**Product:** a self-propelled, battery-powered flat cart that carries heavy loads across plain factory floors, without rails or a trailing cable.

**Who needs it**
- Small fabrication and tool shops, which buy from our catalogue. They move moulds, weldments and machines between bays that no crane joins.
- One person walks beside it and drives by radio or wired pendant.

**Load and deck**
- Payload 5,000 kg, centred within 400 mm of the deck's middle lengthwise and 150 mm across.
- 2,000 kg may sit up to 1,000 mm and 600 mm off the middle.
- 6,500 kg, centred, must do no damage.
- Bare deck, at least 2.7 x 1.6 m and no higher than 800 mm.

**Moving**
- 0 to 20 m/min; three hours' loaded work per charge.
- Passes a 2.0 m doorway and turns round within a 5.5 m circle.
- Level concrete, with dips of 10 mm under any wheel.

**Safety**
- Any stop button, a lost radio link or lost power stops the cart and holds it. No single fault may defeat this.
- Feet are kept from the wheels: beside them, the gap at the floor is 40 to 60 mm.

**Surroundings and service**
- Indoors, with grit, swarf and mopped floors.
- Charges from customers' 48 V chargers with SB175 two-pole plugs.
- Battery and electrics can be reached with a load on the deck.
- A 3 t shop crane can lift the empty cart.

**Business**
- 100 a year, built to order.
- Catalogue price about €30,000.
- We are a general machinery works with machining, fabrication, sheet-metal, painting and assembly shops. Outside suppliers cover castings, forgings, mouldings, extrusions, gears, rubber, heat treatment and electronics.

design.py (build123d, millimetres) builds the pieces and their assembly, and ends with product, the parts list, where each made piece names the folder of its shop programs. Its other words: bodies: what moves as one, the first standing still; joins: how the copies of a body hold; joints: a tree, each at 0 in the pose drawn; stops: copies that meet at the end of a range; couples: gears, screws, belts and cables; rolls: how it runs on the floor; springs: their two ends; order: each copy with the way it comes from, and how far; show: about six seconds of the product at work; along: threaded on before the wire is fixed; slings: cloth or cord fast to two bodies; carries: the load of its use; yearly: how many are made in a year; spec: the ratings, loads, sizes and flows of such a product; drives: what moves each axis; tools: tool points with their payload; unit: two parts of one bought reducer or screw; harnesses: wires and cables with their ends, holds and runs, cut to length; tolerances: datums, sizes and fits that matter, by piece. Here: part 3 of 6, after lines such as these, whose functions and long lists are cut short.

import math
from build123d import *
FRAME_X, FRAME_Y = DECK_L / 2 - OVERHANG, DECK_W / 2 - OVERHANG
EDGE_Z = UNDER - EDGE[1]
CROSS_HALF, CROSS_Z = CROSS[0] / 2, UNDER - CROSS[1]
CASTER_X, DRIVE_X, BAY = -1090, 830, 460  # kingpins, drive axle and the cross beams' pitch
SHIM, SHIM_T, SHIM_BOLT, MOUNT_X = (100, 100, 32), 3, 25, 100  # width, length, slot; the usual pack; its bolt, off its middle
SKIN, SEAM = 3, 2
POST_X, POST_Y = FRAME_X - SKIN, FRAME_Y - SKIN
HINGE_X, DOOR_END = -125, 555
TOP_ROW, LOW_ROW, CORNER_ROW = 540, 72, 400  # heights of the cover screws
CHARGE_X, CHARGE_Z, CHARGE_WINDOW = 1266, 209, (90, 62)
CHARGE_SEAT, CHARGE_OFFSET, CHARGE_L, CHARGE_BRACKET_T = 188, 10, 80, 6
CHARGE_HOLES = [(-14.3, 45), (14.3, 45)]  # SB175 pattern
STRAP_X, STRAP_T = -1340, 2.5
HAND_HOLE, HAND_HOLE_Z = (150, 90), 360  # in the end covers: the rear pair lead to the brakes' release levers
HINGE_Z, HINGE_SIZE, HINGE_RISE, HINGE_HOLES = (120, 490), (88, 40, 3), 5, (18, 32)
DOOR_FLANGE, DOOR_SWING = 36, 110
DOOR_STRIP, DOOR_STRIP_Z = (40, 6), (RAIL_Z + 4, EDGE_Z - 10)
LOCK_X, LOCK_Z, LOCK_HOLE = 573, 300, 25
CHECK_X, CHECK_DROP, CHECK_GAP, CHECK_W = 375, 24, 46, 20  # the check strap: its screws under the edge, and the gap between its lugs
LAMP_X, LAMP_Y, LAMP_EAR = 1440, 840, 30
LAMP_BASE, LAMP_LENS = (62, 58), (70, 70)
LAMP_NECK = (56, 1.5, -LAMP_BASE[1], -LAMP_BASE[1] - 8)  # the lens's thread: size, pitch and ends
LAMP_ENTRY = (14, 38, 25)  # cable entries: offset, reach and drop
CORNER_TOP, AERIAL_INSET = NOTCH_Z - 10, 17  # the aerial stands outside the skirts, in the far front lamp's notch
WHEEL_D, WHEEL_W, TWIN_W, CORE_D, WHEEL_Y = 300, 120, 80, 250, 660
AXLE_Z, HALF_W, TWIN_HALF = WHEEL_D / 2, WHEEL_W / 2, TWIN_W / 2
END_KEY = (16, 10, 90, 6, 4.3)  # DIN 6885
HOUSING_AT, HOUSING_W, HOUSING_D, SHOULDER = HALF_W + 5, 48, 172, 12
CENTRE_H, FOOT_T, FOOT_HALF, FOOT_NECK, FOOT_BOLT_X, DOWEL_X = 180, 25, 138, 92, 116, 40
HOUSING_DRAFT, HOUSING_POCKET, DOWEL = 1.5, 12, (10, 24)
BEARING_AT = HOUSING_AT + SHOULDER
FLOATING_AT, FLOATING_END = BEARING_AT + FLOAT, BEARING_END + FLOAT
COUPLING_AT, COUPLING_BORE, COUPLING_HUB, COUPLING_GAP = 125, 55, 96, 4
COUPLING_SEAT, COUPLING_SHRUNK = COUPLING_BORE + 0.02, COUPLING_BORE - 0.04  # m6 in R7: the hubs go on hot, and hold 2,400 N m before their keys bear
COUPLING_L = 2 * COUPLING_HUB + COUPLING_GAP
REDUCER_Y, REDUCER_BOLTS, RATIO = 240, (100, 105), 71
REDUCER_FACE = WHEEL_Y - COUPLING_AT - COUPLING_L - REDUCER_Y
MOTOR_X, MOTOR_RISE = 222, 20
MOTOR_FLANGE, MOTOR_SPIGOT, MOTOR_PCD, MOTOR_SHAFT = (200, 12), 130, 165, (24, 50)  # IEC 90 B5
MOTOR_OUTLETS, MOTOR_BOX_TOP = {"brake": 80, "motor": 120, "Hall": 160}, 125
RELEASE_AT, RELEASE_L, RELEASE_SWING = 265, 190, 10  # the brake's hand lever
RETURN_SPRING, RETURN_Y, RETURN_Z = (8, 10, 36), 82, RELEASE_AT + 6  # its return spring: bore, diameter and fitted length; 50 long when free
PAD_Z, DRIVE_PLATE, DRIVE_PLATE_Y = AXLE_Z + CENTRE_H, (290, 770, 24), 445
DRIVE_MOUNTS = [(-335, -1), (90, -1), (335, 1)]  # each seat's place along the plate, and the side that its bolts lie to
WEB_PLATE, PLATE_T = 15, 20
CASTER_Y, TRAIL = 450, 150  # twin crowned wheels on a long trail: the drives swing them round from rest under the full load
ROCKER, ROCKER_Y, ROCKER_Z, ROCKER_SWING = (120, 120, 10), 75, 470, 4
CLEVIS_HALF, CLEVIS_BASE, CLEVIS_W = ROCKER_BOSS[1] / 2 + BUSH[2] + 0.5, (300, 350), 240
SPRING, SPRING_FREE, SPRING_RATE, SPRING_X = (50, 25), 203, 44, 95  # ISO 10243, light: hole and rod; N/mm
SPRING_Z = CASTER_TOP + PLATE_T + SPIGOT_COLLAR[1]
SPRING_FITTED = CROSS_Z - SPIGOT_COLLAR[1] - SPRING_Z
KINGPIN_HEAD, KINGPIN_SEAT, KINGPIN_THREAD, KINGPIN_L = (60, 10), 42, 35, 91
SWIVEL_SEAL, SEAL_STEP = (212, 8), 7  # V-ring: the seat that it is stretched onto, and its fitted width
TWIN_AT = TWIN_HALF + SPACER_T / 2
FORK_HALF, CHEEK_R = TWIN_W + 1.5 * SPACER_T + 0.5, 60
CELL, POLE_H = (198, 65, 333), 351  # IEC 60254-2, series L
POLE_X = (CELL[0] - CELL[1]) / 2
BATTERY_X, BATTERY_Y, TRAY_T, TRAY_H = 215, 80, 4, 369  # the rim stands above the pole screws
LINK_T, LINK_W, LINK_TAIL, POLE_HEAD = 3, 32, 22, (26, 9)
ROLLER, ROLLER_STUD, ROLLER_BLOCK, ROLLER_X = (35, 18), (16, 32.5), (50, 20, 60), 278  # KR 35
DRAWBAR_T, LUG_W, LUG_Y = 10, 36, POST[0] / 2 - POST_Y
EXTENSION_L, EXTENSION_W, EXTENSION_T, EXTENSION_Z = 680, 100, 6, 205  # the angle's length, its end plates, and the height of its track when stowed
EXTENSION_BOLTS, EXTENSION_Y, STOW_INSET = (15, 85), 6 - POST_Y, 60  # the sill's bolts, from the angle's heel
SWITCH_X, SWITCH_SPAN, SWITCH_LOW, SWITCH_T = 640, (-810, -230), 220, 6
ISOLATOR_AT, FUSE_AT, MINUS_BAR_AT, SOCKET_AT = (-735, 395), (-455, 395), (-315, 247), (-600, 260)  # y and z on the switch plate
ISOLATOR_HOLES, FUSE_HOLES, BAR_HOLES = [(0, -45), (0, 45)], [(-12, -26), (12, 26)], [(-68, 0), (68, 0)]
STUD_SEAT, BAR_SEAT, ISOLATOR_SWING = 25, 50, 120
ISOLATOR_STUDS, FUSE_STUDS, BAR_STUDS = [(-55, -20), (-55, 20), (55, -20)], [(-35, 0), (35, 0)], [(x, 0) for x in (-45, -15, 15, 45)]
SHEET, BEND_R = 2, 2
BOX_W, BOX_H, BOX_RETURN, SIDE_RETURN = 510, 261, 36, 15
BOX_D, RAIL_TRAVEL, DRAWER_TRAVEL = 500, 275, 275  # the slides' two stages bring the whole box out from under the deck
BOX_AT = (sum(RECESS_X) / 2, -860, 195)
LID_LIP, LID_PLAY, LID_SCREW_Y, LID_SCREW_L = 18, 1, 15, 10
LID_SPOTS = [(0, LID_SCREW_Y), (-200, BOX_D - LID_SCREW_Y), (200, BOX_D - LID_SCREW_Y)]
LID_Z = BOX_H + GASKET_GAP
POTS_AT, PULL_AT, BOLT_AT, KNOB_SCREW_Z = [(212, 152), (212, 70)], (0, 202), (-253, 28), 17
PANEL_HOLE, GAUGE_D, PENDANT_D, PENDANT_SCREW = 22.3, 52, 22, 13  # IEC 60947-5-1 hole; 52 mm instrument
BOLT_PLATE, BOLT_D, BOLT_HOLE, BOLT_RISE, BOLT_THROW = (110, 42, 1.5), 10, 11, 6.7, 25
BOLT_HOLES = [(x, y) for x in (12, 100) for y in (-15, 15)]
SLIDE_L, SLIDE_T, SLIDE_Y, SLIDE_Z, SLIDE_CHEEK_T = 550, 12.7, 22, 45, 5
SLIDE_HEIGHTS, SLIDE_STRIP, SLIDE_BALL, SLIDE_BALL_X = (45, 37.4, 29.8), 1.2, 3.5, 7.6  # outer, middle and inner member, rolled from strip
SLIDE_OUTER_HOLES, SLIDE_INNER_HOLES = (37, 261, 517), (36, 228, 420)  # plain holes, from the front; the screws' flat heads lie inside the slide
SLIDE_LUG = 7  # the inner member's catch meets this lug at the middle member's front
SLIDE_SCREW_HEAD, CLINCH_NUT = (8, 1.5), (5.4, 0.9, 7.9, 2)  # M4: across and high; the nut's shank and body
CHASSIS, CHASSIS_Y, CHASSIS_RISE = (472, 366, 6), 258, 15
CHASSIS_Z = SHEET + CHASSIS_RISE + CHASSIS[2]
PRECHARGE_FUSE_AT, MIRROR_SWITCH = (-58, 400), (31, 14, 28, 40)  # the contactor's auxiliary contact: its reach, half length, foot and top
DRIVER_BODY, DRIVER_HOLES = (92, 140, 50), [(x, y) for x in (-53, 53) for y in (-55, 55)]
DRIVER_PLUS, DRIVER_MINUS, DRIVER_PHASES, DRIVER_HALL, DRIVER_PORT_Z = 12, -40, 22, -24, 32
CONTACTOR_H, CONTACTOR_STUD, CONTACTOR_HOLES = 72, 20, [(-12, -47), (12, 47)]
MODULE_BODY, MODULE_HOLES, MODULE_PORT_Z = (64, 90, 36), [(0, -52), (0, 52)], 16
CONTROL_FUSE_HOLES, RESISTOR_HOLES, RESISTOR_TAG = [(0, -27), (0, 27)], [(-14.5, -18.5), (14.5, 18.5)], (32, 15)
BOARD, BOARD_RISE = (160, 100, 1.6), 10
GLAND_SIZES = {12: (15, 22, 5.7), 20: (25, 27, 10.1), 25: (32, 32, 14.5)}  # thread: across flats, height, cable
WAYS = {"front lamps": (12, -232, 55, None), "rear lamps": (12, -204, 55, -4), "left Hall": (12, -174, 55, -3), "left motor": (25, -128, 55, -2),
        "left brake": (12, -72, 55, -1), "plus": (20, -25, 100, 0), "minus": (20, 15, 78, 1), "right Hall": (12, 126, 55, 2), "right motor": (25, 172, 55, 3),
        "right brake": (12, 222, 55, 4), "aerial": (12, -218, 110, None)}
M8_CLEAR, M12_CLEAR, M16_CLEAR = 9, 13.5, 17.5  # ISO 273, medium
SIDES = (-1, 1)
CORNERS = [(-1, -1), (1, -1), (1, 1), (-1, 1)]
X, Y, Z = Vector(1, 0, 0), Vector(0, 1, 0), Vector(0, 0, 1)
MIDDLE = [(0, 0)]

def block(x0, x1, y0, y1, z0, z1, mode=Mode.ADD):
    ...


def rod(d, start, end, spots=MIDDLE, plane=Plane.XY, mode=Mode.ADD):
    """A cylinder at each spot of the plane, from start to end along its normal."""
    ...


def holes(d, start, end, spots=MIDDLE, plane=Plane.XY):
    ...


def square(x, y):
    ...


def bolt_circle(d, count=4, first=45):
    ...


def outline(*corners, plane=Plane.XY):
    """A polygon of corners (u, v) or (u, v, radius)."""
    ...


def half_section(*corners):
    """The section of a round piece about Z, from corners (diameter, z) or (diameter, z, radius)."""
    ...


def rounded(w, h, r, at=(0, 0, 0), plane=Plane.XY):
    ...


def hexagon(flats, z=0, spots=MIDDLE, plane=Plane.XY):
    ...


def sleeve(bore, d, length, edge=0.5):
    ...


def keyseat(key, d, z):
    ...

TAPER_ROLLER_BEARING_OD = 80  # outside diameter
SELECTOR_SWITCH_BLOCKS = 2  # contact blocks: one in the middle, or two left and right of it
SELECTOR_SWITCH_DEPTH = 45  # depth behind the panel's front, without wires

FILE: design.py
def make_selector_switch_contacts():
    deep = SELECTOR_SWITCH_DEPTH - 20
    with BuildPart() as block:
        with Locations((0, 0, -16)):
            Box(30, 34, 8)  # carrier, clamped on the barrel
        with Locations((0, 0, -14)):
            Cylinder(11.05, 4, mode=Mode.SUBTRACT)
        with Locations((0, 0, -20 - deep / 2)):
            with GridLocations(20, 1, SELECTOR_SWITCH_BLOCKS, 1):  # three places, 10 apart; of two blocks the middle stays free
                Box(9.8, 40, deep)
        with Locations((0, 0, -SELECTOR_SWITCH_DEPTH)):
            with GridLocations(20, 30, SELECTOR_SWITCH_BLOCKS, 2):
                Cylinder(3.3, 8, mode=Mode.SUBTRACT)
        with Locations((0, 0, -SELECTOR_SWITCH_DEPTH + 3)):
            with GridLocations(20, 30, SELECTOR_SWITCH_BLOCKS, 2):
                Cylinder(2.9, 2)  # terminal screws
                with Locations((0, 0, -1)):
                    Box(5, 0.8, 1.2, mode=Mode.SUBTRACT)
        with Locations((0, 0, -SELECTOR_SWITCH_DEPTH + 8)):
            with GridLocations(20, 40, SELECTOR_SWITCH_BLOCKS, 2):
                Box(5, 8, 4, mode=Mode.SUBTRACT)  # wire entries
    return block.part


STAR_KNOB_D = 40  # diameter over the lobes
STAR_KNOB_H = 26  # height
STAR_KNOB_HUB = 14  # hub diameter
STAR_KNOB_HUB_H = 13  # hub's face to the lobes' underside
STAR_KNOB_THREAD = 8  # thread diameter
STAR_KNOB_PITCH = 1.25  # thread pitch
STAR_KNOB_INSERT = 9  # diameter of the steel moulded in
STAR_KNOB_STUD = 16  # stud length below the hub (0: threaded bush)
STAR_KNOB_BORE = 14  # thread depth of the bush (in a knob with a stud: depth of its anchor)


def make_star_knob_knob():
    with BuildPart() as knob:
        with BuildSketch(Plane.XY.offset(STAR_KNOB_HUB_H)) as star:
            Circle(STAR_KNOB_D / 2)
            with PolarLocations(STAR_KNOB_D * 0.56, 7):
                Circle(STAR_KNOB_D * 0.15, mode=Mode.SUBTRACT)
            fillet(star.vertices(), STAR_KNOB_D * 0.06)
        extrude(amount=STAR_KNOB_H - STAR_KNOB_HUB_H)
        with Locations((0, 0, STAR_KNOB_H - STAR_KNOB_D * 0.9)):
            Sphere(STAR_KNOB_D * 0.9, mode=Mode.INTERSECT)  # domed top
        fillet(knob.faces().sort_by(Axis.Z)[-1].edges(), STAR_KNOB_D * 0.03)
        Cylinder(STAR_KNOB_HUB / 2, STAR_KNOB_HUB_H, align=(Align.CENTER, Align.CENTER, Align.MIN))
        Cylinder(STAR_KNOB_INSERT / 2, STAR_KNOB_BORE + 1, align=(Align.CENTER, Align.CENTER, Align.MIN), mode=Mode.SUBTRACT)
    return knob.part


def make_star_knob_insert():
    with BuildPart() as insert:
        Cylinder(STAR_KNOB_INSERT / 2, STAR_KNOB_BORE + 1, align=(Align.CENTER, Align.CENTER, Align.MIN))
        if STAR_KNOB_STUD:
            Cylinder(STAR_KNOB_THREAD / 2, STAR_KNOB_STUD, align=(Align.CENTER, Align.CENTER, Align.MAX))
            chamfer(insert.edges().sort_by(Axis.Z)[0], STAR_KNOB_PITCH * 0.6)
        else:
            Cylinder(STAR_KNOB_THREAD / 2, STAR_KNOB_BORE, align=(Align.CENTER, Align.CENTER, Align.MIN), mode=Mode.SUBTRACT)
    return insert.part


POTENTIOMETER_D = 24  # body diameter
POTENTIOMETER_DEPTH = 10  # body depth behind the panel
POTENTIOMETER_BUSH = 8  # bush thread, major diameter
POTENTIOMETER_BUSH_L = 8  # bush length from the panel's back
POTENTIOMETER_SHAFT = 6  # shaft diameter
POTENTIOMETER_LEN = 25  # shaft's end from the panel's back
POTENTIOMETER_FLATS = []  # flat on a D shaft: thickness left, length
POTENTIOMETER_SPLINES = []  # teeth round a splined, split shaft
POTENTIOMETER_SPLINE_L = 0  # length of the splines and the split
POTENTIOMETER_NUT = 11  # nut across flats
POTENTIOMETER_PANEL = 2  # panel thickness for which the nut is drawn
POTENTIOMETER_TAB_Y = 11.5  # locating tab, from the shaft's axis along x
POTENTIOMETER_LUG = 7.5  # lug spacing
POTENTIOMETER_REACH = 22  # lug ends from the shaft's axis
POTENTIOMETER_REAR_LUGS = []  # x of the built-in switch's lugs


def make_potentiometer_body():
    with BuildPart() as body:
        with Locations((0, 0, -POTENTIOMETER_DEPTH / 2)):
            Cylinder(POTENTIOMETER_D / 2, POTENTIOMETER_DEPTH)
        fillet(body.edges().sort_by(Axis.Z)[0], 0.8)
        with Locations((0, -POTENTIOMETER_REACH / 2 + 2.5, -2.6)):  # the track's board, with the lugs riveted on
            Box(3 * POTENTIOMETER_LUG - 1, POTENTIOMETER_REACH - 5, 1.4)
        with Locations(*[(x, -POTENTIOMETER_REACH / 2, -3.55) for x in (-POTENTIOMETER_LUG, 0, POTENTIOMETER_LUG)]):
            Box(2.2, POTENTIOMETER_REACH, 0.5)
        with Locations(*[(x, 1 - POTENTIOMETER_REACH, -3.55) for x in (-POTENTIOMETER_LUG, 0, POTENTIOMETER_LUG)]):
            Cylinder(0.6, 1, mode=Mode.SUBTRACT)
        for x in POTENTIOMETER_REAR_LUGS:  # lugs of the built-in switch
            with Locations((x, 0, -POTENTIOMETER_DEPTH - 2.5)):
                Box(2.2, 0.5, 5)
        with Locations((0, 0, POTENTIOMETER_BUSH_L / 2)):
            Cylinder(POTENTIOMETER_BUSH / 2, POTENTIOMETER_BUSH_L)
        chamfer(body.edges().sort_by(Axis.Z)[-1], 0.3)
        with Locations((POTENTIOMETER_TAB_Y, 0, 0.5)):
            Box(0.9, 2.4, 2)  # bent from the front plate
        with Locations((0, 0, -1.5)):
            Cylinder(POTENTIOMETER_SHAFT / 2 + 0.06, POTENTIOMETER_BUSH_L + 2, align=(Align.CENTER, Align.CENTER, Align.MIN), mode=Mode.SUBTRACT)
    return body.part


def make_potentiometer_shaft():
    with BuildPart() as shaft:
        with Locations((0, 0, POTENTIOMETER_LEN / 2 - 0.7)):
            Cylinder(POTENTIOMETER_SHAFT / 2, POTENTIOMETER_LEN + 1.4)
        chamfer(shaft.edges().sort_by(Axis.Z)[-1], 0.5)
        for thick, length in POTENTIOMETER_FLATS:
            with Locations((0, thick - POTENTIOMETER_SHAFT / 2 + 5, POTENTIOMETER_LEN - length / 2)):
                Box(10, 10, length, mode=Mode.SUBTRACT)
        for teeth in POTENTIOMETER_SPLINES:
            with Locations((0, 0, POTENTIOMETER_LEN - POTENTIOMETER_SPLINE_L / 2)):
                Box(1, 10, POTENTIOMETER_SPLINE_L, mode=Mode.SUBTRACT)  # the split lets the knob spring on
                with PolarLocations(POTENTIOMETER_SHAFT / 2, teeth, start_angle=180 / teeth):
                    Box(0.5, 0.4, POTENTIOMETER_SPLINE_L, mode=Mode.SUBTRACT)
    return shaft.part


def make_potentiometer_nut():
    with BuildPart() as nut:
        with BuildSketch(Plane.XY.offset(POTENTIOMETER_PANEL)):
            Circle(POTENTIOMETER_NUT / 2 + 0.8)  # washer
        extrude(amount=0.5)
        with BuildSketch(Plane.XY.offset(POTENTIOMETER_PANEL + 0.5)):
            RegularPolygon(POTENTIOMETER_NUT / 2, 6, major_radius=False)
        extrude(amount=2)
        with Locations((0, 0, POTENTIOMETER_PANEL)):
            Cylinder(POTENTIOMETER_BUSH / 2 + 0.03, 10, mode=Mode.SUBTRACT)
    return nut.part


CAM_LOCK_D = 16  # barrel's thread
CAM_LOCK_FLAT = 13.5  # barrel across its two flats
CAM_LOCK_L = 20  # barrel length under the head
CAM_LOCK_HEAD = 19  # head diameter
CAM_LOCK_HEADH = 2  # head height
CAM_LOCK_PLUG = 11  # plug diameter
CAM_LOCK_AF = 19  # nut across flats
CAM_LOCK_NUT = 2.5  # nut thickness
CAM_LOCK_DOOR = SKIN  # door thickness that the nut is drawn for
CAM_LOCK_CAM = 30  # cam length from the plug's axis
CAM_LOCK_CAMW = 13  # cam width
CAM_LOCK_CAMT = 2  # cam thickness
CAM_LOCK_OFFSET = 0  # cam's tip stands back from its root by; turned over, it stands forward
CAM_LOCK_SCREW = 7  # cam screw's head, across flats
CAM_LOCK_KEYW = 6.5  # key blade width
CAM_LOCK_KEYL = 16  # key blade length in the plug


def make_cam_lock_barrel():
    with BuildPart() as barrel:
        Cylinder(CAM_LOCK_D / 2, CAM_LOCK_L, align=(Align.CENTER, Align.CENTER, Align.MAX))
        Box(CAM_LOCK_D, CAM_LOCK_FLAT, 2 * CAM_LOCK_L, mode=Mode.INTERSECT)
        Cylinder(CAM_LOCK_HEAD / 2, CAM_LOCK_HEADH, align=(Align.CENTER, Align.CENTER, Align.MIN))
        chamfer(barrel.edges().group_by(Axis.Z)[-1], 0.4 * CAM_LOCK_HEADH)
        Cylinder(CAM_LOCK_PLUG / 2 + 0.05, 3 * CAM_LOCK_L, mode=Mode.SUBTRACT)
    return barrel.part


def make_cam_lock_plug():
    root = -CAM_LOCK_L - 0.2  # the cam's near side
    with BuildPart() as plug:
        with Locations((0, 0, CAM_LOCK_HEADH)):
            Cylinder(CAM_LOCK_PLUG / 2, CAM_LOCK_HEADH + CAM_LOCK_L + 0.2, align=(Align.CENTER, Align.CENTER, Align.MAX))
            Box(2.3, CAM_LOCK_KEYW + 0.3, 2 * CAM_LOCK_KEYL + 1, mode=Mode.SUBTRACT)  # keyway
        with BuildSketch(Plane.XY.offset(root - CAM_LOCK_CAMT)):
            Circle(CAM_LOCK_CAMW / 2)
            Rectangle(CAM_LOCK_CAMW / 2 + 4, CAM_LOCK_CAMW, align=(Align.MIN, Align.CENTER))
        extrude(amount=CAM_LOCK_CAMT)
        with Locations((CAM_LOCK_CAMW / 2 + 2, 0, root)):  # the step of an offset cam
            Box(CAM_LOCK_CAMT, CAM_LOCK_CAMW, CAM_LOCK_OFFSET + CAM_LOCK_CAMT, align=(Align.MIN, Align.CENTER, Align.MAX))
        with Locations((CAM_LOCK_CAMW / 2 + 2, 0, root - CAM_LOCK_OFFSET)):
            Box(CAM_LOCK_CAM - CAM_LOCK_CAMW / 2 - 2, CAM_LOCK_CAMW, CAM_LOCK_CAMT, align=(Align.MIN, Align.CENTER, Align.MAX))
        fillet(plug.edges().filter_by(Axis.Z).group_by(Axis.X)[-1], 3)
        with BuildSketch(Plane.XY.offset(root - 5.5)):
            RegularPolygon(CAM_LOCK_SCREW / 2, 6, major_radius=False)
        extrude(amount=5.5 - CAM_LOCK_CAMT)  # the cam's screw
    return plug.part


def make_cam_lock_nut():
    with BuildPart() as nut:
        with BuildSketch(Plane.XY.offset(-CAM_LOCK_DOOR - CAM_LOCK_NUT)):
            RegularPolygon(CAM_LOCK_AF / 2, 6, major_radius=False)
            Circle(CAM_LOCK_D / 2 + 0.05, mode=Mode.SUBTRACT)
        extrude(amount=CAM_LOCK_NUT)
    return nut.part


# ======== Standard parts

FLANGE_BOLTS = {10: (13, 9.2, 22.3), 12: (15, 11.5, 26.6), 16: (21, 14.4, 35)}  # DIN 6921: flats, height, flange
CAP_SCREWS = {4: (7, 3), 6: (10, 5), 8: (13, 6), 10: (16, 8)}  # ISO 4762: head, key
PAN_SCREWS = {3: (5.6, 2.4), 4: (8, 3.1), 5: (9.5, 3.7), 6: (12, 4.6)}  # ISO 7045: head, height
NUTS = {3: (5.5, 2.4), 4: (7, 3.2), 8: (13, 6.8)}  # ISO 4032: flats, height


def make_flange_bolt(d, length):
    flats, high, flange = FLANGE_BOLTS[d]
    with BuildPart() as bolt:
        revolve(half_section((0, -length), (d - 2, -length), (d, 1 - length), (d, 0), (flange, 0), (flange, 0.15 * d), (flats - 1, 0.3 * d), (0, 0.3 * d)))
        extrude(hexagon(flats), high)
    return bolt.part


def make_cap_screw(d, length):
    head, key = CAP_SCREWS[d]
    with BuildPart() as screw:
        revolve(half_section((0, -length), (d - 1, -length), (d, 0.5 - length), (d, 0), (head, 0), (head, 0.9 * d), (head - 0.2 * d, d), (0, d)))
        extrude(hexagon(key, d), -0.55 * d, mode=Mode.SUBTRACT)
    return screw.part


def make_pan_screw(d, length):
    head, high = PAN_SCREWS[d]
    with BuildPart() as screw:
        revolve(half_section((0, -length), (d - 0.8, -length), (d, 0.4 - length), (d, 0), (head, 0), (head, high, 0.55 * high), (0, high)))
        for x, y in ((0.5 * d, 0.1 * d), (0.1 * d, 0.5 * d)):
            block(-x, x, -y, y, 0.4 * high, high, Mode.SUBTRACT)
    return screw.part


def make_slide_screw(length):
    head, high = SLIDE_SCREW_HEAD
    with BuildPart() as screw:
        revolve(half_section((0, -length), (3.2, -length), (4, 0.4 - length), (4, 0), (head, 0), (head, high, 0.4), (0, high)))
        extrude(hexagon(2, high), -2, mode=Mode.SUBTRACT)
    return screw.part


def make_clinch_nut():
    shank, deep, d, high = CLINCH_NUT
    with BuildPart() as nut:
        revolve(half_section((4, -deep), (shank, -deep), (shank, 0), (d, 0), (d, high), (4, high)))
    return nut.part


def hex_nut(d, flats, high):
    with BuildPart() as nut:
        extrude(hexagon(flats), high)
        holes(d, 0, high)
    return nut.part


def make_nut(d):
    return hex_nut(d, *NUTS[d])


def make_weld_nut():
    return hex_nut(12, 19, 10)


def make_plate_standoff():
    return hex_nut(6, 10, CHASSIS_RISE)


def make_board_standoff():
    with BuildPart() as pillar:
        extrude(hexagon(5.5), BOARD_RISE)
        rod(3, -6, 0)
        holes(3, BOARD_RISE - 7, BOARD_RISE)
    return pillar.part


def make_dowel():
    with BuildPart() as pin:
        rod(DOWEL[0], 0, DOWEL[1])
        chamfer(pin.edges().filter_by(GeomType.CIRCLE), 1)
    return pin.part


def make_kingpin_nut():
    with BuildPart() as nut:
        add(sleeve(KINGPIN_THREAD, 52, 11, 0))
        with Locations((0, 0, 5.5)), PolarLocations(26, 4):
            Box(4, 5, 11, mode=Mode.SUBTRACT)
    return nut.part


def make_key(size):
    with BuildPart() as key:
        with BuildSketch():
            SlotOverall(size[2], size[0])
        extrude(amount=size[1])
        chamfer(key.edges().group_by(Axis.Z)[0] + key.edges().group_by(Axis.Z)[-1], 0.5)
    return key.part


def make_inner_ring(bore, d, w):
    land = bore + 0.28 * (d - bore)
    with BuildPart() as ring:
        revolve(half_section((bore, 0, 1.5), (land, 0), (land, w), (bore, w, 1.5)))
    return ring.part


def make_outer_ring(bore, d, w):
    """With the balls' room and the two seals, which lie below its faces."""
    lip, land = bore + 0.28 * (d - bore) + 0.1, d - 0.28 * (d - bore)
    with BuildPart() as ring:
        revolve(half_section((lip, 1), (land, 1), (land, 0), (d, 0, 1.5), (d, w, 1.5), (land, w), (land, w - 1), (lip, w - 1)))
    return ring.part


def make_shaft_seal(bore, d, w):
    with BuildPart() as seal:
        revolve(half_section((bore + 4, 0), (d - 1, 0), (d, 1), (d, w - 1), (d - 1, w), (d - 5, w), (d - 5, 0.3 * w), (bore + 6, 0.3 * w), (bore + 6, w - 0.5), (bore + 4, w - 0.5), (bore, 0.7 * w)))
    return seal.part


def make_swivel_seal():
    d, w = SWIVEL_SEAL
    with BuildPart() as seal:
        revolve(half_section((d, 0), (d + 13, 0), (d + 13, 4), (d + 5, 5), (d + 15, w - 1), (d + 15, w), (d + 12, w), (d, 6)))
    return seal.part


def make_swivel_cap():
    """Its bead lies against the fork's head at z = 0."""
    d = TAPER_ROLLER_BEARING_OD + 0.05
    with BuildPart() as cap:
        revolve(half_section((0, -15), (d, -15, 5), (d, -3), (d + 5, -3), (d + 5, 0), (d, 0), (d, 7), (d - 1, 8), (d - 3, 8), (d - 3, -13.5, 3.5), (0, -13.5)))
    return cap.part


def make_rocker_spring():  # its coils are drawn as a tube of the fitted length
    return sleeve(SPRING[1] + 0.5, SPRING[0] - 1, SPRING_FITTED, 0)


def make_shim(size, t):  # a pack of leaves, drawn as one piece
    """Its slot is open toward +Y."""
    w, long, slot = size
    with BuildPart() as shim:
        with BuildSketch():
            RectangleRounded(w, long, 3)
            SlotCenterPoint((0, long / 2), (0, 0), slot, mode=Mode.SUBTRACT)
        extrude(amount=t)
    return shim.part


def make_roller_stud():
    """Its collar lies on z = 0."""
    (d, length), w = ROLLER_STUD, ROLLER[1]
    with BuildPart() as stud:
        revolve(half_section((0, -length), (d - 2, -length), (d, 1 - length), (d, 0), (27, 0), (27, 3), (22, 3), (22, w - 1.5), (27, w - 1.5), (27, w + 1.5), (0, w + 1.5)))
        extrude(hexagon(8, w + 1.5), -5, mode=Mode.SUBTRACT)
    return stud.part


def make_tray_roller():
    d, w = ROLLER
    with BuildPart() as roller:
        revolve(half_section((27.2, 0.8), (d, 0.8, 0.6), (d, w + 0.8, 0.6), (27.2, w + 0.8), (27.2, w - 1.6), (22.05, w - 1.6), (22.05, 3.1), (27.2, 3.1)))
    return roller.part


def make_roller_nut():
    return hex_nut(ROLLER_STUD[0], 24, 8)

# ======== Bought drive train

def make_coupling():  # one half: its hub, its sleeve and the ends of the fitted bolts are drawn as one piece
    bore, face = COUPLING_SHRUNK, COUPLING_L / 2
    with BuildPart() as coupling:
        revolve(half_section((bore, 1), (bore + 2, 0), (84, 0), (84, face - 46), (102, face - 46), (102, face - 12), (136, face - 12), (136, face),
                             (84, face), (84, COUPLING_HUB), (bore, COUPLING_HUB)))
        extrude(hexagon(11, face, bolt_circle(119, 6, 0)), -18)
        block(-END_KEY[0] / 2, END_KEY[0] / 2, 0, COUPLING_BORE / 2 + END_KEY[4], 0, face, Mode.SUBTRACT)
    return coupling.part


def make_reducer_case():
    """Feet up, output along Y through the origin, motor flange toward +X."""
    inlet, foot = [(0, MOTOR_RISE)], CENTRE_H - FOOT_T
    with BuildPart() as case:
        extrude(outline((-94, foot), (-94, -94, 90), (150, -94, 40), (150, 100, 20), (110, foot), plane=Plane.XZ), 80, both=True)
        extrude(rounded(250, 250, 14, (0, 0, foot)), FOOT_T)
        rod(126, -95, 95, plane=Plane.XZ)
        for x in (-40, 40):
            extrude(outline((-92, 30), (92, 30), (120, foot), (-120, foot), plane=Plane.YZ.offset(x)), 5, both=True)
        rod(136, 140, MOTOR_X, inlet, Plane.YZ)
        rod(MOTOR_FLANGE[0], MOTOR_X - 18, MOTOR_X, inlet, Plane.YZ)
        extrude(hexagon(19, -102, [(0, 20), (0, 125)], Plane.YZ), 10)  # level plug and breather
        extrude(outline((-86, foot - 2), (-86, -86, 82), (142, -86, 32), (142, 96, 12), (104, foot - 2), plane=Plane.XZ), 72, both=True, mode=Mode.SUBTRACT)
        holes(65.1, -95, 95, plane=Plane.XZ)
        holes(45.1, 130, MOTOR_X, inlet, Plane.YZ)
        holes(62.1, MOTOR_X - 30, MOTOR_X, inlet, Plane.YZ)
        holes(MOTOR_SPIGOT + 0.04, MOTOR_X - 5, MOTOR_X, inlet, Plane.YZ)
        holes(10, MOTOR_X - 18, MOTOR_X, [(y, z + MOTOR_RISE) for y, z in bolt_circle(MOTOR_PCD)], Plane.YZ)
        holes(M16_CLEAR, foot, CENTRE_H, square(*REDUCER_BOLTS))
    return case.part


def make_reducer_output():
    end = REDUCER_FACE + COUPLING_HUB
    with BuildPart() as shaft:
        revolve(half_section((0, -94), (65, -94), (65, -71.9), (78, -71.9), (78, 22), (160, 22), (160, 60), (78, 60), (78, 71.9), (65, 71.9), (65, REDUCER_FACE),
                             (COUPLING_SEAT, REDUCER_FACE), (COUPLING_SEAT, end - 1), (COUPLING_SEAT - 2, end), (0, end)))
        extrude(keyseat(END_KEY, COUPLING_BORE, end - COUPLING_HUB / 2), END_KEY[1], mode=Mode.SUBTRACT)
    return shaft.part


def make_reducer_input():
    """Along the motor's axis, from its flange."""
    d, length = MOTOR_SHAFT
    with BuildPart() as shaft:
        revolve(half_section((0, 42 - MOTOR_X), (43.8, 42 - MOTOR_X), (43.8, 105 - MOTOR_X), (56, 105 - MOTOR_X), (56, 141.9 - MOTOR_X), (45, 141.9 - MOTOR_X),
                             (45, -29.9), (62, -29.9), (62, -6), (d + 1, -6), (d, -7), (d, -length), (0, -length)))
        block(-4, 4, 0, d / 2 + 3.3, -length, 0, Mode.SUBTRACT)
    return shaft.part


def make_motor_housing():
    d, t = MOTOR_FLANGE
    top = Plane((0, 0, 0), x_dir=Z, z_dir=Y)
    with BuildPart() as housing:
        with Locations((0, 0, 128)), PolarLocations(67, 17, 130, 280, endpoint=True):
            Box(10, 3, 176)
        revolve(half_section((26, -3.5), (MOTOR_SPIGOT - 1, -3.5), (MOTOR_SPIGOT, -3), (MOTOR_SPIGOT, 0), (d, 0), (d, t), (128, t, 4), (128, 220), (143, 220), (143, 232), (26, 232),
                             (26, 227), (52, 227), (52, 212), (112, 212), (112, 22), (52, 22), (52, 7), (26, 7)))
        extrude(rounded(120, 70, 8, (MOTOR_OUTLETS["motor"], 0, 57), top), MOTOR_BOX_TOP - 72)  # terminal box
        for name, z in MOTOR_OUTLETS.items():
            extrude(hexagon(30 if name == "motor" else 17, MOTOR_BOX_TOP, [(z, 0)], top), -15)
        holes(11, 0, t, bolt_circle(MOTOR_PCD))
    return housing.part


def make_motor_stator():
    with BuildPart() as stator:
        revolve(half_section((66, 55), (72, 55), (72, 35, 6), (104, 35, 6), (104, 55), (112, 55), (112, 175), (104, 175), (104, 195, 6), (72, 195, 6), (72, 175), (66, 175)))
    return stator.part


def make_motor_rotor():
    d, length = MOTOR_SHAFT
    with BuildPart() as rotor:
        revolve(half_section((0, -length), (d - 2, -length), (d, 1 - length), (d, 0), (25, 0), (25, 22), (30, 22), (30, 55), (64, 55), (64, 175), (30, 175), (30, 198), (60, 198), (60, 204),
                             (30, 204), (30, 212), (25, 212), (25, 232), (20, 232), (20, 310), (0, 310)))
        extrude(keyseat((8, 7, 36, 4), d, -27), 7)  # its key
    return rotor.part


def make_motor_bearing():
    return sleeve(25.06, 52, 15)


def make_hall_board():
    with BuildPart() as board:
        rod(96, 210, 212)
        holes(54, 210, 212)
        with Locations((0, 0, 208)), PolarLocations(30, 3, 60, 90):
            Box(3, 4, 4)
    return board.part


def make_brake_disc():
    with BuildPart() as disc:
        revolve(half_section((20, 232.1), (100, 232.1), (100, 240), (36, 240), (36, 252), (20, 252)))
    return disc.part


def make_brake_plate():
    with BuildPart() as plate:
        rod(126, 240.1, 248)
        holes(44, 240, 248)
        holes(9.1, 240, 248, bolt_circle(112, 3, 90))
    return plate.part


def make_brake_coil():
    with BuildPart() as coil:
        revolve(half_section((44, 248.3), (128, 248.3), (128, 282, 3), (44, 282)))
        rod(9, 232, 286, bolt_circle(112, 3, 90))
        for s in SIDES:
            holes(8.1, s * 55.9, s * 64, [(0, RELEASE_AT)], Plane.YZ)
    return coil.part


def make_brake_lever():  # its two draw bolts to the pressure plate aren't drawn
    """It has no catch: let go, it springs back and the brake is on."""
    pivot = [(0, RELEASE_AT)]
    with BuildPart() as lever:
        rod(141, RELEASE_AT - 5, RELEASE_AT + 5)
        holes(133, RELEASE_AT - 5, RELEASE_AT + 5)
        block(-75, 75, -75, -8, RELEASE_AT - 5, RELEASE_AT + 5, Mode.SUBTRACT)
        for s in SIDES:
            rod(8, s * 56, s * 68, pivot, Plane.YZ)
        rod(8, -68, -RELEASE_L, pivot, Plane.XZ)
        rod(20, 25 - RELEASE_L, -25 - RELEASE_L, pivot, Plane.XZ)
        fillet(lever.edges().sort_by(Axis.Y)[-1], 6)
        rod(RETURN_SPRING[1] + 2, RELEASE_AT, RETURN_Z, [(0, RETURN_Y)])
        rod(RETURN_SPRING[0] - 1, RETURN_Z, RETURN_Z + 5, [(0, RETURN_Y)])
    return lever.part


def make_brake_lever_spring():  # its coils are drawn as a tube of the fitted length
    return sleeve(*RETURN_SPRING, 0)


def make_motor_fan():
    with BuildPart() as fan:
        revolve(half_section((20, 290), (124, 290), (124, 292), (34, 292), (34, 310), (20, 310)))
        with Locations((0, 0, 301)), PolarLocations(43, 7):
            Box(36, 2, 18)
    return fan.part


def make_motor_cowl():
    with BuildPart() as cowl:
        revolve(half_section((143, 222), (146, 222), (146, 322, 12), (0, 322), (0, 320.5), (143, 320.5, 10.5)))
        with Locations((0, 0, 321)), PolarLocations(40, 16):
            Box(34, 5, 4, mode=Mode.SUBTRACT)
        with Locations((0, 0, 246)), PolarLocations(72, 12):
            Box(6, 6, 20, mode=Mode.SUBTRACT)
        block(-5, 5, 65, 75, RELEASE_AT - 4.05, RELEASE_AT + 4.1 + 73 * math.tan(math.radians(RELEASE_SWING)), Mode.SUBTRACT)  # the release lever's slot
        lug = RETURN_Z + RETURN_SPRING[2]
        block(-8, 8, 72, RETURN_Y + 8, lug, lug + 2.5)
        rod(RETURN_SPRING[0] - 1, lug - 10, lug, [(0, RETURN_Y)])
    return cowl.part


# ======== Bought electrics and fittings

def make_cell():
    poles = [(s * POLE_X, 0) for s in SIDES]
    with BuildPart() as cell:
        extrude(rounded(CELL[0] - 0.2, CELL[1] - 0.2, 6), CELL[2])
        chamfer(cell.edges().group_by(Axis.Z)[0], 3)
        rod(36, CELL[2], CELL[2] + 6, poles)
        rod(24, CELL[2], POLE_H, poles)
        rod(38, CELL[2], CELL[2] + 20)  # valve cap
        holes(10, POLE_H - 20, POLE_H, poles)
    return cell.part


def pole_cups(spots):
    """Hollows an insulated connector: its skirt shrouds each pole, and its rim closes round the screw's head."""
    holes(24.4, -11, 0, spots)
    holes(10.5, 0, LINK_T, spots)
    holes(POLE_HEAD[0] + 0.4, LINK_T, LINK_T + 2, spots)


def make_cell_link():
    eyes = [(s * CELL[1] / 2, 0) for s in SIDES]
    with BuildPart() as link:
        rod(LINK_W, -11, LINK_T + 2, eyes)
        block(-CELL[1] / 2, CELL[1] / 2, -9, 9, -8, LINK_T + 1)
        pole_cups(eyes)
    return link.part


def make_end_connector():
    with BuildPart() as connector:
        rod(LINK_W, -11, LINK_T + 2)
        block(0, LINK_TAIL, -8, 8, -9, LINK_T + 2)
        pole_cups(MIDDLE)
    return connector.part


def make_pole_bolt():
    d, high = POLE_HEAD
    with BuildPart() as bolt:
        revolve(half_section((0, -20), (8, -20), (10, -19), (10, 0), (d, 0), (d, 2), (0, 2)))
        extrude(hexagon(22), high)
    return bolt.part


def studs(d, seat, spots):
    """Terminal studs, each with its nut standing off the seat by the thickness of two lugs."""
    rod(d, seat, seat + 2 * d, spots)
    extrude(hexagon(1.6 * d, seat + 5, spots), 0.8 * d)


def make_isolator():
    with BuildPart() as switch:
        extrude(rounded(70, 106, 8), 4)
        extrude(rounded(70, 70, 8), 44)
        block(-68, 68, -34, 34, 0, STUD_SEAT)
        studs(8, STUD_SEAT, ISOLATOR_STUDS)
        holes(4.5, 0, 4, ISOLATOR_HOLES)
        holes(16.2, 30, 44)
        holes(22.4, 30, 34.2)
    return switch.part


def make_isolator_knob():
    with BuildPart() as knob:
        rod(16, 30, 45)
        rod(22, 30, 34)  # the cam, which keeps the stem in
        rod(54, 44.3, 50)
        extrude(rounded(12, 54, 5, (0, 0, 50)), 18)
    return knob.part


def make_main_fuse():
    with BuildPart() as holder:
        extrude(rounded(44, 66, 5), 4)
        extrude(rounded(96, 36, 5), STUD_SEAT)
        block(-20, 20, -12, 12, STUD_SEAT, STUD_SEAT + 10)
        studs(8, STUD_SEAT, FUSE_STUDS)
        holes(4.5, 0, 4, FUSE_HOLES)
    return holder.part


def make_fuse_cover():
    """Clips over the holder's sides; the leads pass through its ends or its lower side."""
    with BuildPart() as cover:
        extrude(rounded(112, 40, 5, (0, 0, 12)), 36)
        extrude(rounded(108, 36, 3, (0, 0, 12)), 34, mode=Mode.SUBTRACT)
        block(-56, 56, -11, 11, 12, 42, Mode.SUBTRACT)
        for x, _ in FUSE_STUDS:
            block(x - 11, x + 11, -20, 0, 12, 42, Mode.SUBTRACT)
    return cover.part


def make_busbar():
    with BuildPart() as bar:
        extrude(rounded(150, 24, 5), 4)
        extrude(rounded(114, 24, 3), BAR_SEAT)
        studs(8, BAR_SEAT, BAR_STUDS)
        holes(4.5, 0, 4, BAR_HOLES)
    return bar.part


def make_charge_socket():
    """Its mouth lies at y = 0."""
    poles = [(s * 13, 13) for s in SIDES]
    with BuildPart() as socket:
        extrude(rounded(56, 26, 3, (0, 13, 0), Plane.XZ), -CHARGE_L)
        for x, z in poles:
            extrude(rounded(21, 18, 2, (x, z, 0), Plane.XZ), -24, mode=Mode.SUBTRACT)
        holes(6.6, 0, 26, CHARGE_HOLES)
    return socket.part


def make_lamp_base():
    """Hangs from z = 0; the cable loops through its two entries."""
    d, high = LAMP_BASE
    offset, reach, drop = LAMP_ENTRY
    with BuildPart() as base:
        with BuildSketch():
            SlotCenterToCenter(2 * math.hypot(LAMP_EAR, LAMP_EAR), 16, rotation=-45)
        extrude(amount=-4)
        rod(d, -high, 0)
        rod(LAMP_NECK[0], *LAMP_NECK[2:])
        rod(13, 0, reach, [(offset, -drop)], Plane.YZ)
        rod(13, 0, -reach, [(offset, -drop)], Plane.XZ)
        holes(5.5, -4, 0, [(s * LAMP_EAR, -s * LAMP_EAR) for s in SIDES])
    return base.part


def make_lamp_lens():
    (d, high), (neck, _, top, low) = LAMP_LENS, LAMP_NECK
    with BuildPart() as lens:
        revolve(half_section((neck, top), (d, top, 3), (d, top - high, 22), (0, top - high), (0, top - high + 3), (d - 6, top - high + 3, 19), (d - 6, low), (neck, low)))
    return lens.part


def make_static_strap():
    """Hangs from its screw at the origin and sweeps the floor."""
    with BuildPart() as strap:
        extrude(outline((-11, 12, 4), (11, 12, 4), (11, -25), (26, -LOW_ROW), (-4, -LOW_ROW), (-11, -25)), STRAP_T)
        holes(5.5, 0, STRAP_T)
    return strap.part


def make_check_strap():
    """Hangs in a loop between its two screws, and comes taut at the door's full swing."""
    reach, inset, r = CHECK_X - HINGE_X, HINGE_RISE + SKIN + DOOR_STRIP[1], CHECK_GAP / 2
    taut = (Vector(reach, inset).rotate(Axis.Z, -DOOR_SWING) - Vector(reach, inset + CHECK_GAP)).length
    leg = round((taut - math.pi * (r - STRAP_T)) / 2)
    with BuildPart() as strap:
        with BuildSketch(Plane.YZ):
            SlotCenterToCenter(2 * leg, CHECK_GAP, rotation=90)
            SlotCenterToCenter(2 * leg, CHECK_GAP - 2 * STRAP_T, rotation=90, mode=Mode.SUBTRACT)
            with Locations((0, 12)):
                Rectangle(CHECK_GAP, leg + r, align=(Align.CENTER, Align.MIN), mode=Mode.SUBTRACT)
        extrude(amount=CHECK_W / 2, both=True)
        holes(5.5, -r, r, plane=Plane.XZ)
    return strap.part


def hinge_leaf(way, knuckles):
    long, high, t = HINGE_SIZE
    pin = [(0, HINGE_RISE)]
    with BuildPart() as leaf:
        with BuildSketch():
            Ellipse(long / 2, high / 2)
            with Locations((way * (long / 2 + HINGE_RISE + 0.5), 0)):
                Rectangle(long, high, mode=Mode.INTERSECT)
        extrude(amount=t)
        for start, end in knuckles:
            rod(2 * HINGE_RISE - 0.4, start, end, pin, Plane.XZ)
            block(0, way * 8, -start, -end, 0.4, t)
        holes(5.5, 0, t, [(way * x, 0) for x in HINGE_HOLES])
        if way < 0:
            rod(4, -high / 2, high / 2, pin, Plane.XZ)
        else:
            holes(4.1, -high / 2, high / 2, pin, Plane.XZ)
    return leaf.part


def make_fixed_leaf():
    return hinge_leaf(-1, [(-19, -8.1), (8.1, 19)])


def make_door_leaf():
    return hinge_leaf(1, [(-8, 8)])


def slide_channel(high, web, edge, start, end, lip=0):
    """A member of the slide, along Y: its web lies at x = web, and its flanges reach to x = edge, where they turn in by lip."""
    z, t = high / 2, math.copysign(SLIDE_STRIP, edge - web)
    inside = z - SLIDE_STRIP
    rim = [(edge, inside - lip), (edge - t, inside - lip), (edge - t, inside)] if lip else [(edge, inside)]
    half = [(web, z, SLIDE_STRIP), (edge, z), *rim, (web + t, inside)]
    extrude(outline(*half, *[(c[0], -c[1], *c[2:]) for c in half[::-1]], plane=Plane.XZ.offset(-end)), end - start)


def ball_rows(k):
    """Where the balls run between member k and the next."""
    return [(SLIDE_BALL_X, s * (SLIDE_HEIGHTS[k] + SLIDE_HEIGHTS[k + 1] - 2 * SLIDE_STRIP) / 4) for s in SIDES]


def make_outer_slide():
    """Its back lies on x = 0, and it runs along +Y."""
    with BuildPart() as track:
        slide_channel(SLIDE_HEIGHTS[0], 0, SLIDE_T - 1.8, 0, SLIDE_L, 1.5)
        holes(SLIDE_BALL + 0.1, -5, -SLIDE_L, ball_rows(0), Plane.XZ)
        for x, z in ball_rows(0):  # the front stops
            block(x - 1.5, x + 1.5, 0, 5, z - math.copysign(1, z), z + math.copysign(2, z))
        block(0, 5, SLIDE_L - SLIDE_STRIP, SLIDE_L, -7.5, 7.5)  # the rear stop
        holes(4.5, 0, SLIDE_STRIP, [(y, 0) for y in SLIDE_OUTER_HOLES], Plane.YZ)
    return track.part


def make_middle_slide():  # its rows of balls are drawn as bars
    end = SLIDE_L - SLIDE_STRIP
    with BuildPart() as track:
        slide_channel(SLIDE_HEIGHTS[1], 3.4, SLIDE_T - 1.4, 1, end, 1.5)
        rod(SLIDE_BALL, -5 - RAIL_TRAVEL, 20 - SLIDE_L, ball_rows(0), Plane.XZ)
        rod(SLIDE_BALL, -20, DRAWER_TRAVEL + 5 - SLIDE_L, ball_rows(1), Plane.XZ)
        block(3.4, SLIDE_T - 0.3, end - SLIDE_STRIP, end, -7.5, 7.5)  # the rear stop
        block(3.4, 8, 1, SLIDE_LUG, -5, 5)  # the catch's lug
        holes(10, 3, 5, [(y, 0) for y in SLIDE_OUTER_HOLES], Plane.YZ)  # the outer member's screws and their driver pass here
    return track.part


def make_slide_catch():
    """A leaf on the inner member. It rides over the lug as the drawer goes in, and is pressed flat to take the drawer right out."""
    web, tip, t = SLIDE_T - SLIDE_STRIP, SLIDE_LUG + DRAWER_TRAVEL, 0.6
    with BuildPart() as leaf:
        extrude(outline((web, tip + 65), (web, tip + 50), (7, tip), (7 - t, tip), (web - t, tip + 50), (web - t, tip + 65)), 5, both=True)
    return leaf.part


def make_inner_slide():
    with BuildPart() as runner:
        slide_channel(SLIDE_HEIGHTS[2], SLIDE_T, 5.2, 0, SLIDE_L - 2 * SLIDE_STRIP)
        holes(SLIDE_BALL + 0.1, 0, -SLIDE_L, ball_rows(1), Plane.XZ)
        holes(4.5, SLIDE_T - SLIDE_STRIP, SLIDE_T, [(y, 0) for y in SLIDE_INNER_HOLES], Plane.YZ)
    return runner.part


def make_bolt_plate():
    """The bolt shoots toward -X from x = 0."""
    long, wide, t = BOLT_PLATE
    with BuildPart() as plate:
        extrude(rounded(long, wide, 3, (long / 2, 0, 0)), t)
        for start in (2, 32 + BOLT_THROW):
            extrude(outline((-6.6, 0), (6.6, 0), (6.6, BOLT_RISE + 6.6, 6.5), (-6.6, BOLT_RISE + 6.6, 6.5), plane=Plane.YZ.offset(start)), 24)
        holes(BOLT_D + 0.2, 0, long, [(0, BOLT_RISE)], Plane.YZ)
        holes(4.5, 0, t, BOLT_HOLES)
    return plate.part


def make_drawer_bolt():
    with BuildPart() as bolt:
        rod(BOLT_D, -BOLT_THROW, BOLT_PLATE[0] - BOLT_THROW, [(0, BOLT_RISE)], Plane.YZ)
        chamfer(bolt.edges().filter_by(GeomType.CIRCLE), 1)
        rod(6, BOLT_RISE, 18, [(29, 0)])
        rod(10, 16, 22, [(29, 0)])
    return bolt.part


def make_lid_screw():
    with BuildPart() as screw:
        extrude(outline((-43, 4, 2), (43, 4, 2), (43, 9, 2), (8, 12), (-8, 12), (-43, 9, 2), plane=Plane.XZ), 5, both=True)
        revolve(half_section((0, -LID_SCREW_L), (5, -LID_SCREW_L), (6, 0.5 - LID_SCREW_L), (6, 0), (15, 0), (15, 22, 4), (0, 22)))
    return screw.part


def make_thumb_screw():  # DIN 653
    with BuildPart() as screw:
        revolve(half_section((0, -LID_SCREW_L), (5, -LID_SCREW_L), (6, 0.5 - LID_SCREW_L), (6, 0), (24, 0, 0.5), (24, 5, 0.5), (0, 5)))
    return screw.part


def make_gauge():
    with BuildPart() as gauge:
        revolve(half_section((0, -38), (GAUGE_D, -38), (GAUGE_D, 0), (GAUGE_D + 8, 0), (GAUGE_D + 8, 7, 3), (GAUGE_D - 6, 7),
                             (GAUGE_D - 8, 4.5), (GAUGE_D - 4, 4.5), (GAUGE_D - 4, 3), (0, 3)))
    return gauge.part


def make_gauge_face():
    with BuildPart() as face:
        rod(GAUGE_D - 4, 3, 4.5)
        with Locations((0, 4, 4.5)), GridLocations(3, 1, 10, 1):  # the ten bars of its scale
            Box(2, 8, 0.8, mode=Mode.SUBTRACT)
    return face.part


def make_gauge_nut():
    return sleeve(GAUGE_D, GAUGE_D + 10, 8, 0)


PENDANT_PINS, PENDANT_THREAD = bolt_circle(12, 8) + MIDDLE, (PENDANT_D, 1, 6, 15)


def make_pendant_socket():
    with BuildPart() as socket:
        extrude(rounded(34, 34, 4), 2)
        rod(PENDANT_D, -16, 15)
        holes(PENDANT_D - 4, 7, 15)
        holes(1.6, 2, 7, PENDANT_PINS)
        holes(3.4, 0, 2, square(PENDANT_SCREW, PENDANT_SCREW))
    return socket.part


def make_pendant_bridge():  # its pins and links aren't drawn
    """Caps the socket while no pendant is plugged in, and links both stop channels through."""
    d, _, low, top = PENDANT_THREAD
    with BuildPart() as cap:
        revolve(half_section((d, low), (d + 4, low), (d + 4, top + 5, 2), (0, top + 5), (0, top), (d, top)))
        with Locations((0, 0, low + 4)), PolarLocations(d / 2 + 2.3, 16):  # grips
            Cylinder(0.9, 8, mode=Mode.SUBTRACT)
    return cap.part


def make_speed_knob():
    """In the potentiometer's own frame."""
    with BuildPart() as knob:
        revolve(half_section((16, 3), (36, 3), (34, 6), (22, 8), (20, 25), (POTENTIOMETER_SHAFT, 25), (POTENTIOMETER_SHAFT, 9), (16, 9)))
        holes(4, 0, -12, [(0, KNOB_SCREW_Z)], Plane.YZ)
    return knob.part


def make_set_screw(d, length):
    with BuildPart() as screw:
        revolve(half_section((0, -length), (d - 1, -length), (d, 0.5 - length), (d, 0), (0, 0)))
        extrude(hexagon(d / 2), -2.3, mode=Mode.SUBTRACT)
    return screw.part


def make_speed_knob_cap():
    with BuildPart() as cap:
        revolve(half_section((0, 25), (20, 25), (19, 29, 2), (0, 29)))
    return cap.part


def make_gland(thread):
    flats, high, cable = GLAND_SIZES[thread]
    with BuildPart() as gland:
        revolve(half_section((0, -9), (thread, -9), (thread, 0), (flats - 1, 0), (flats - 1, high, 0.25 * flats), (0, high)))
        extrude(hexagon(flats), 5)
        extrude(hexagon(flats, 9), 0.3 * high)
        holes(cable + 0.1, -9, high)
    return gland.part


def make_gland_nut(thread):
    return hex_nut(thread, GLAND_SIZES[thread][0] + 1, 5)


def make_aerial():
    with BuildPart() as aerial:
        revolve(half_section((0, -10), (12, -10), (12, 0), (20, 0), (20, 10), (10, 16), (7, 110, 3), (0, 110)))
    return aerial.part


def make_driver():
    w, long, high = DRIVER_BODY
    with BuildPart() as driver:
        extrude(rounded(120, long, 4), 4)
        extrude(rounded(w, long, 4), high)
        with Locations(*[(s * x, 0, high) for s in SIDES for x in (22, 30, 38)]):  # cooling ribs
            Box(4, long, 12, mode=Mode.SUBTRACT)
        studs(6, high, [(0, DRIVER_PLUS), (0, DRIVER_MINUS)])
        holes(4.5, 0, 4, DRIVER_HOLES)
    return driver.part


def make_contactor():
    reach, half, foot, top = MIRROR_SWITCH
    with BuildPart() as contactor:
        extrude(rounded(44, 108, 4), 4)
        extrude(rounded(42, 56, 12), 44)
        extrude(rounded(44, 70, 5, (0, 0, 44)), CONTACTOR_H - 44)
        studs(8, CONTACTOR_H, [(0, s * CONTACTOR_STUD) for s in SIDES])
        block(0, reach, -half, half, foot, top)
        holes(4.5, 0, 4, CONTACTOR_HOLES)
    return contactor.part


def make_resistor():
    reach, high = RESISTOR_TAG
    with BuildPart() as resistor:
        extrude(rounded(49, 47.5, 2), 4)
        extrude(rounded(27, 26, 4, (0, 13, 0), Plane.YZ), 24.5, both=True)
        block(-reach - 3, reach + 3, -2, 2, high - 1, high)
        holes(4.5, 0, 4, RESISTOR_HOLES)
    return resistor.part


def make_control_fuse():
    with BuildPart() as holder:
        extrude(rounded(16, 66, 3), 4)
        block(-7, 7, -20, 20, 4, 24)
        block(-5, 5, -8, 8, 24, 34)
        holes(4.5, 0, 4, CONTROL_FUSE_HOLES)
    return holder.part


def module_case():
    w, long, high = MODULE_BODY
    with BuildPart() as case:
        extrude(rounded(30, long + 28, 4), 4)
        extrude(rounded(w, long, 4), high)
        holes(4.5, 0, 4, MODULE_HOLES)
    return case.part


def make_converter():
    with BuildPart() as converter:
        add(module_case())
        with Locations((0, -15, MODULE_BODY[2])), GridLocations(8, 1, 7, 1):
            Box(4, 60, 12, mode=Mode.SUBTRACT)
    return converter.part


def make_receiver():
    with BuildPart() as receiver:
        add(module_case())
        fillet(receiver.edges().group_by(Axis.Z)[-1], 3)
    return receiver.part


def make_tie_mount():
    with BuildPart() as mount:
        extrude(rounded(19, 19, 2), 1.5)
        block(-3, 3, -5, 5, 1.5, 5)
        block(-3, 3, -2.5, 2.5, 1.5, 3.5, Mode.SUBTRACT)
    return mount.part


# ======== Where the pieces go

def at(x, y, z, up=Z, along=X):
    """The place whose own Z and X axes point the given ways."""
    return Plane((x, y, z), x_dir=along, z_dir=up).location


def copies(piece, places, shift=Location()):
    return [place * shift * piece for place in places]


def up(z):
    return Pos(0, 0, z)


def spread(places, spots, z=0, turn=Location()):
    return [place * Pos(u, v, z) * turn for place in places for u, v in spots]


def key_place(key, d, z):
    return at(0, d / 2 - key[3], z, Y, Z)


def near(x, z, out=0):
    return at(x, -POST_Y - out, z, -Y)


def far(x, z):
    return at(x, FRAME_Y, z, -Y)


def panel(spot):
    return BOX * at(spot[0], 0, spot[1], -Y)


def back(x, z):
    return BOX * at(x, BOX_D, z, Y, -X)


def chassis(spot):
    return BOX * Pos(*spot, CHASSIS_Z)


def switch_plate(spot):
    return at(SWITCH_X, *spot, -X, -Y)


def stowed(along, t=0, drop=0):
    """On each side of the drawbar, so far along the extension rail, for a plate of thickness t."""
    return [at(BATTERY_X + s * DRAWBAR_T / 2, EXTENSION_Y + along + (1 + s) * t / 2, EXTENSION_Z - drop, -s * Y, s * X) for s in SIDES]


def glands(size):
    return [back(x, z) for thread, x, z, _ in WAYS.values() if thread == size]


FLIP, BOX = Rot(0, 180, 0), Pos(*BOX_AT)
DRIVE_PLATES = [at(DRIVE_X, s * DRIVE_PLATE_Y, PAD_Z, Z, s * X) for s in SIDES]
DRIVE_SEATS = [plate * at(0, y, DRIVE_PLATE[2] + SHIM_T, Z, way * X) for plate in DRIVE_PLATES for y, way in DRIVE_MOUNTS]
HUBS = [at(DRIVE_X, s * WHEEL_Y, AXLE_Z, s * Y, -s * X) for s in SIDES]
INBOARD = [hub * FLIP for hub in HUBS]
HOUSINGS = [side * up(HOUSING_AT) for pair in zip(HUBS, INBOARD) for side in pair]
DRIVE_BEARINGS = [place for hub, inboard in zip(HUBS, INBOARD) for place in (hub * up(BEARING_AT), inboard * up(FLOATING_AT))]
OUTPUTS = [hub * up(REDUCER_Y - WHEEL_Y) for hub in HUBS]
REDUCERS = [at(DRIVE_X, s * REDUCER_Y, AXLE_Z) for s in SIDES]
MOTORS = [place * at(MOTOR_X, 0, MOTOR_RISE, X, Y) for place in REDUCERS]
RETURN_SPRINGS = [motor * Pos(0, RETURN_Y, RETURN_Z) for motor in MOTORS]
PIVOTS = [at(CASTER_X, s * ROCKER_Y, ROCKER_Z, X, Y) for s in SIDES]
ROCKERS = [at(CASTER_X, s * ROCKER_Y, ROCKER_Z, s * Y, -s * X) for s in SIDES]
SWIVELS = [at(CASTER_X, s * CASTER_Y, 0) for s in SIDES]
AXLES = [place * at(TRAIL, 0, AXLE_Z, -Y) for place in SWIVELS]
TWINS = [side * up(TWIN_AT) for axle in AXLES for side in (axle, axle * FLIP)]
TWIN_FACES = [face for twin in TWINS for face in (twin, twin * FLIP)]
SPRINGS = [place * Pos(SPRING_X, 0, SPRING_Z) for place in SWIVELS]
CLEVIS_SEATS = [at(CASTER_X, 0, CROSS_Z, Z, s * X) for s in SIDES]
SPRING_SEATS = [place * up(CROSS_Z) for place in SWIVELS]
KEEPERS = [axle * up(FORK_HALF + PLATE_T) for axle in AXLES] + [pivot * up(CLEVIS_HALF + PLATE_T) for pivot in PIVOTS]
LAMPS = [at(sx * LAMP_X, sy * LAMP_Y, EDGE_Z) * Rot(0, 0, 90 * k) for k, (sx, sy) in enumerate(CORNERS)]
HINGES = [near(HINGE_X, z, SKIN) for z in HINGE_Z]
DOOR_LOCK = near(LOCK_X, LOCK_Z, SKIN) * Rot(0, 0, 180)
CHECK = at(CHECK_X, DOOR_STRIP[1] + CHECK_GAP / 2 - POST_Y, EDGE_Z - CHECK_DROP)
CHARGER = at(CHARGE_X + CHARGE_OFFSET, 1 - POST_Y, CHARGE_SEAT)
SOCKET = at(SWITCH_X, *SOCKET_AT, -X, Z)
AERIAL_POST = at(-POST_X, POST_Y, CORNER_TOP, Z, -Y)
AERIAL = AERIAL_POST * Pos(AERIAL_INSET, AERIAL_INSET, SKIN)
HAND_LIDS = [at(sx * FRAME_X, sy * REDUCER_Y, HAND_HOLE_Z, sx * X, Y) for sx in SIDES for sy in SIDES]
SLIDES = [BOX * Pos(s * (BOX_W / 2 + SLIDE_T), SLIDE_Y, SLIDE_Z) * turn for s, turn in zip(SIDES, (Location(), FLIP))]
BOX_SIDES = [BOX * at(s * BOX_W / 2, BOX_D / 2, 0, -s * X, -s * Y) for s in SIDES]
LID_SCREW, *THUMB_SCREWS = spread([BOX], LID_SPOTS, LID_Z + SHEET)
POTS = [panel(spot) * up(-SHEET) for spot in POTS_AT]
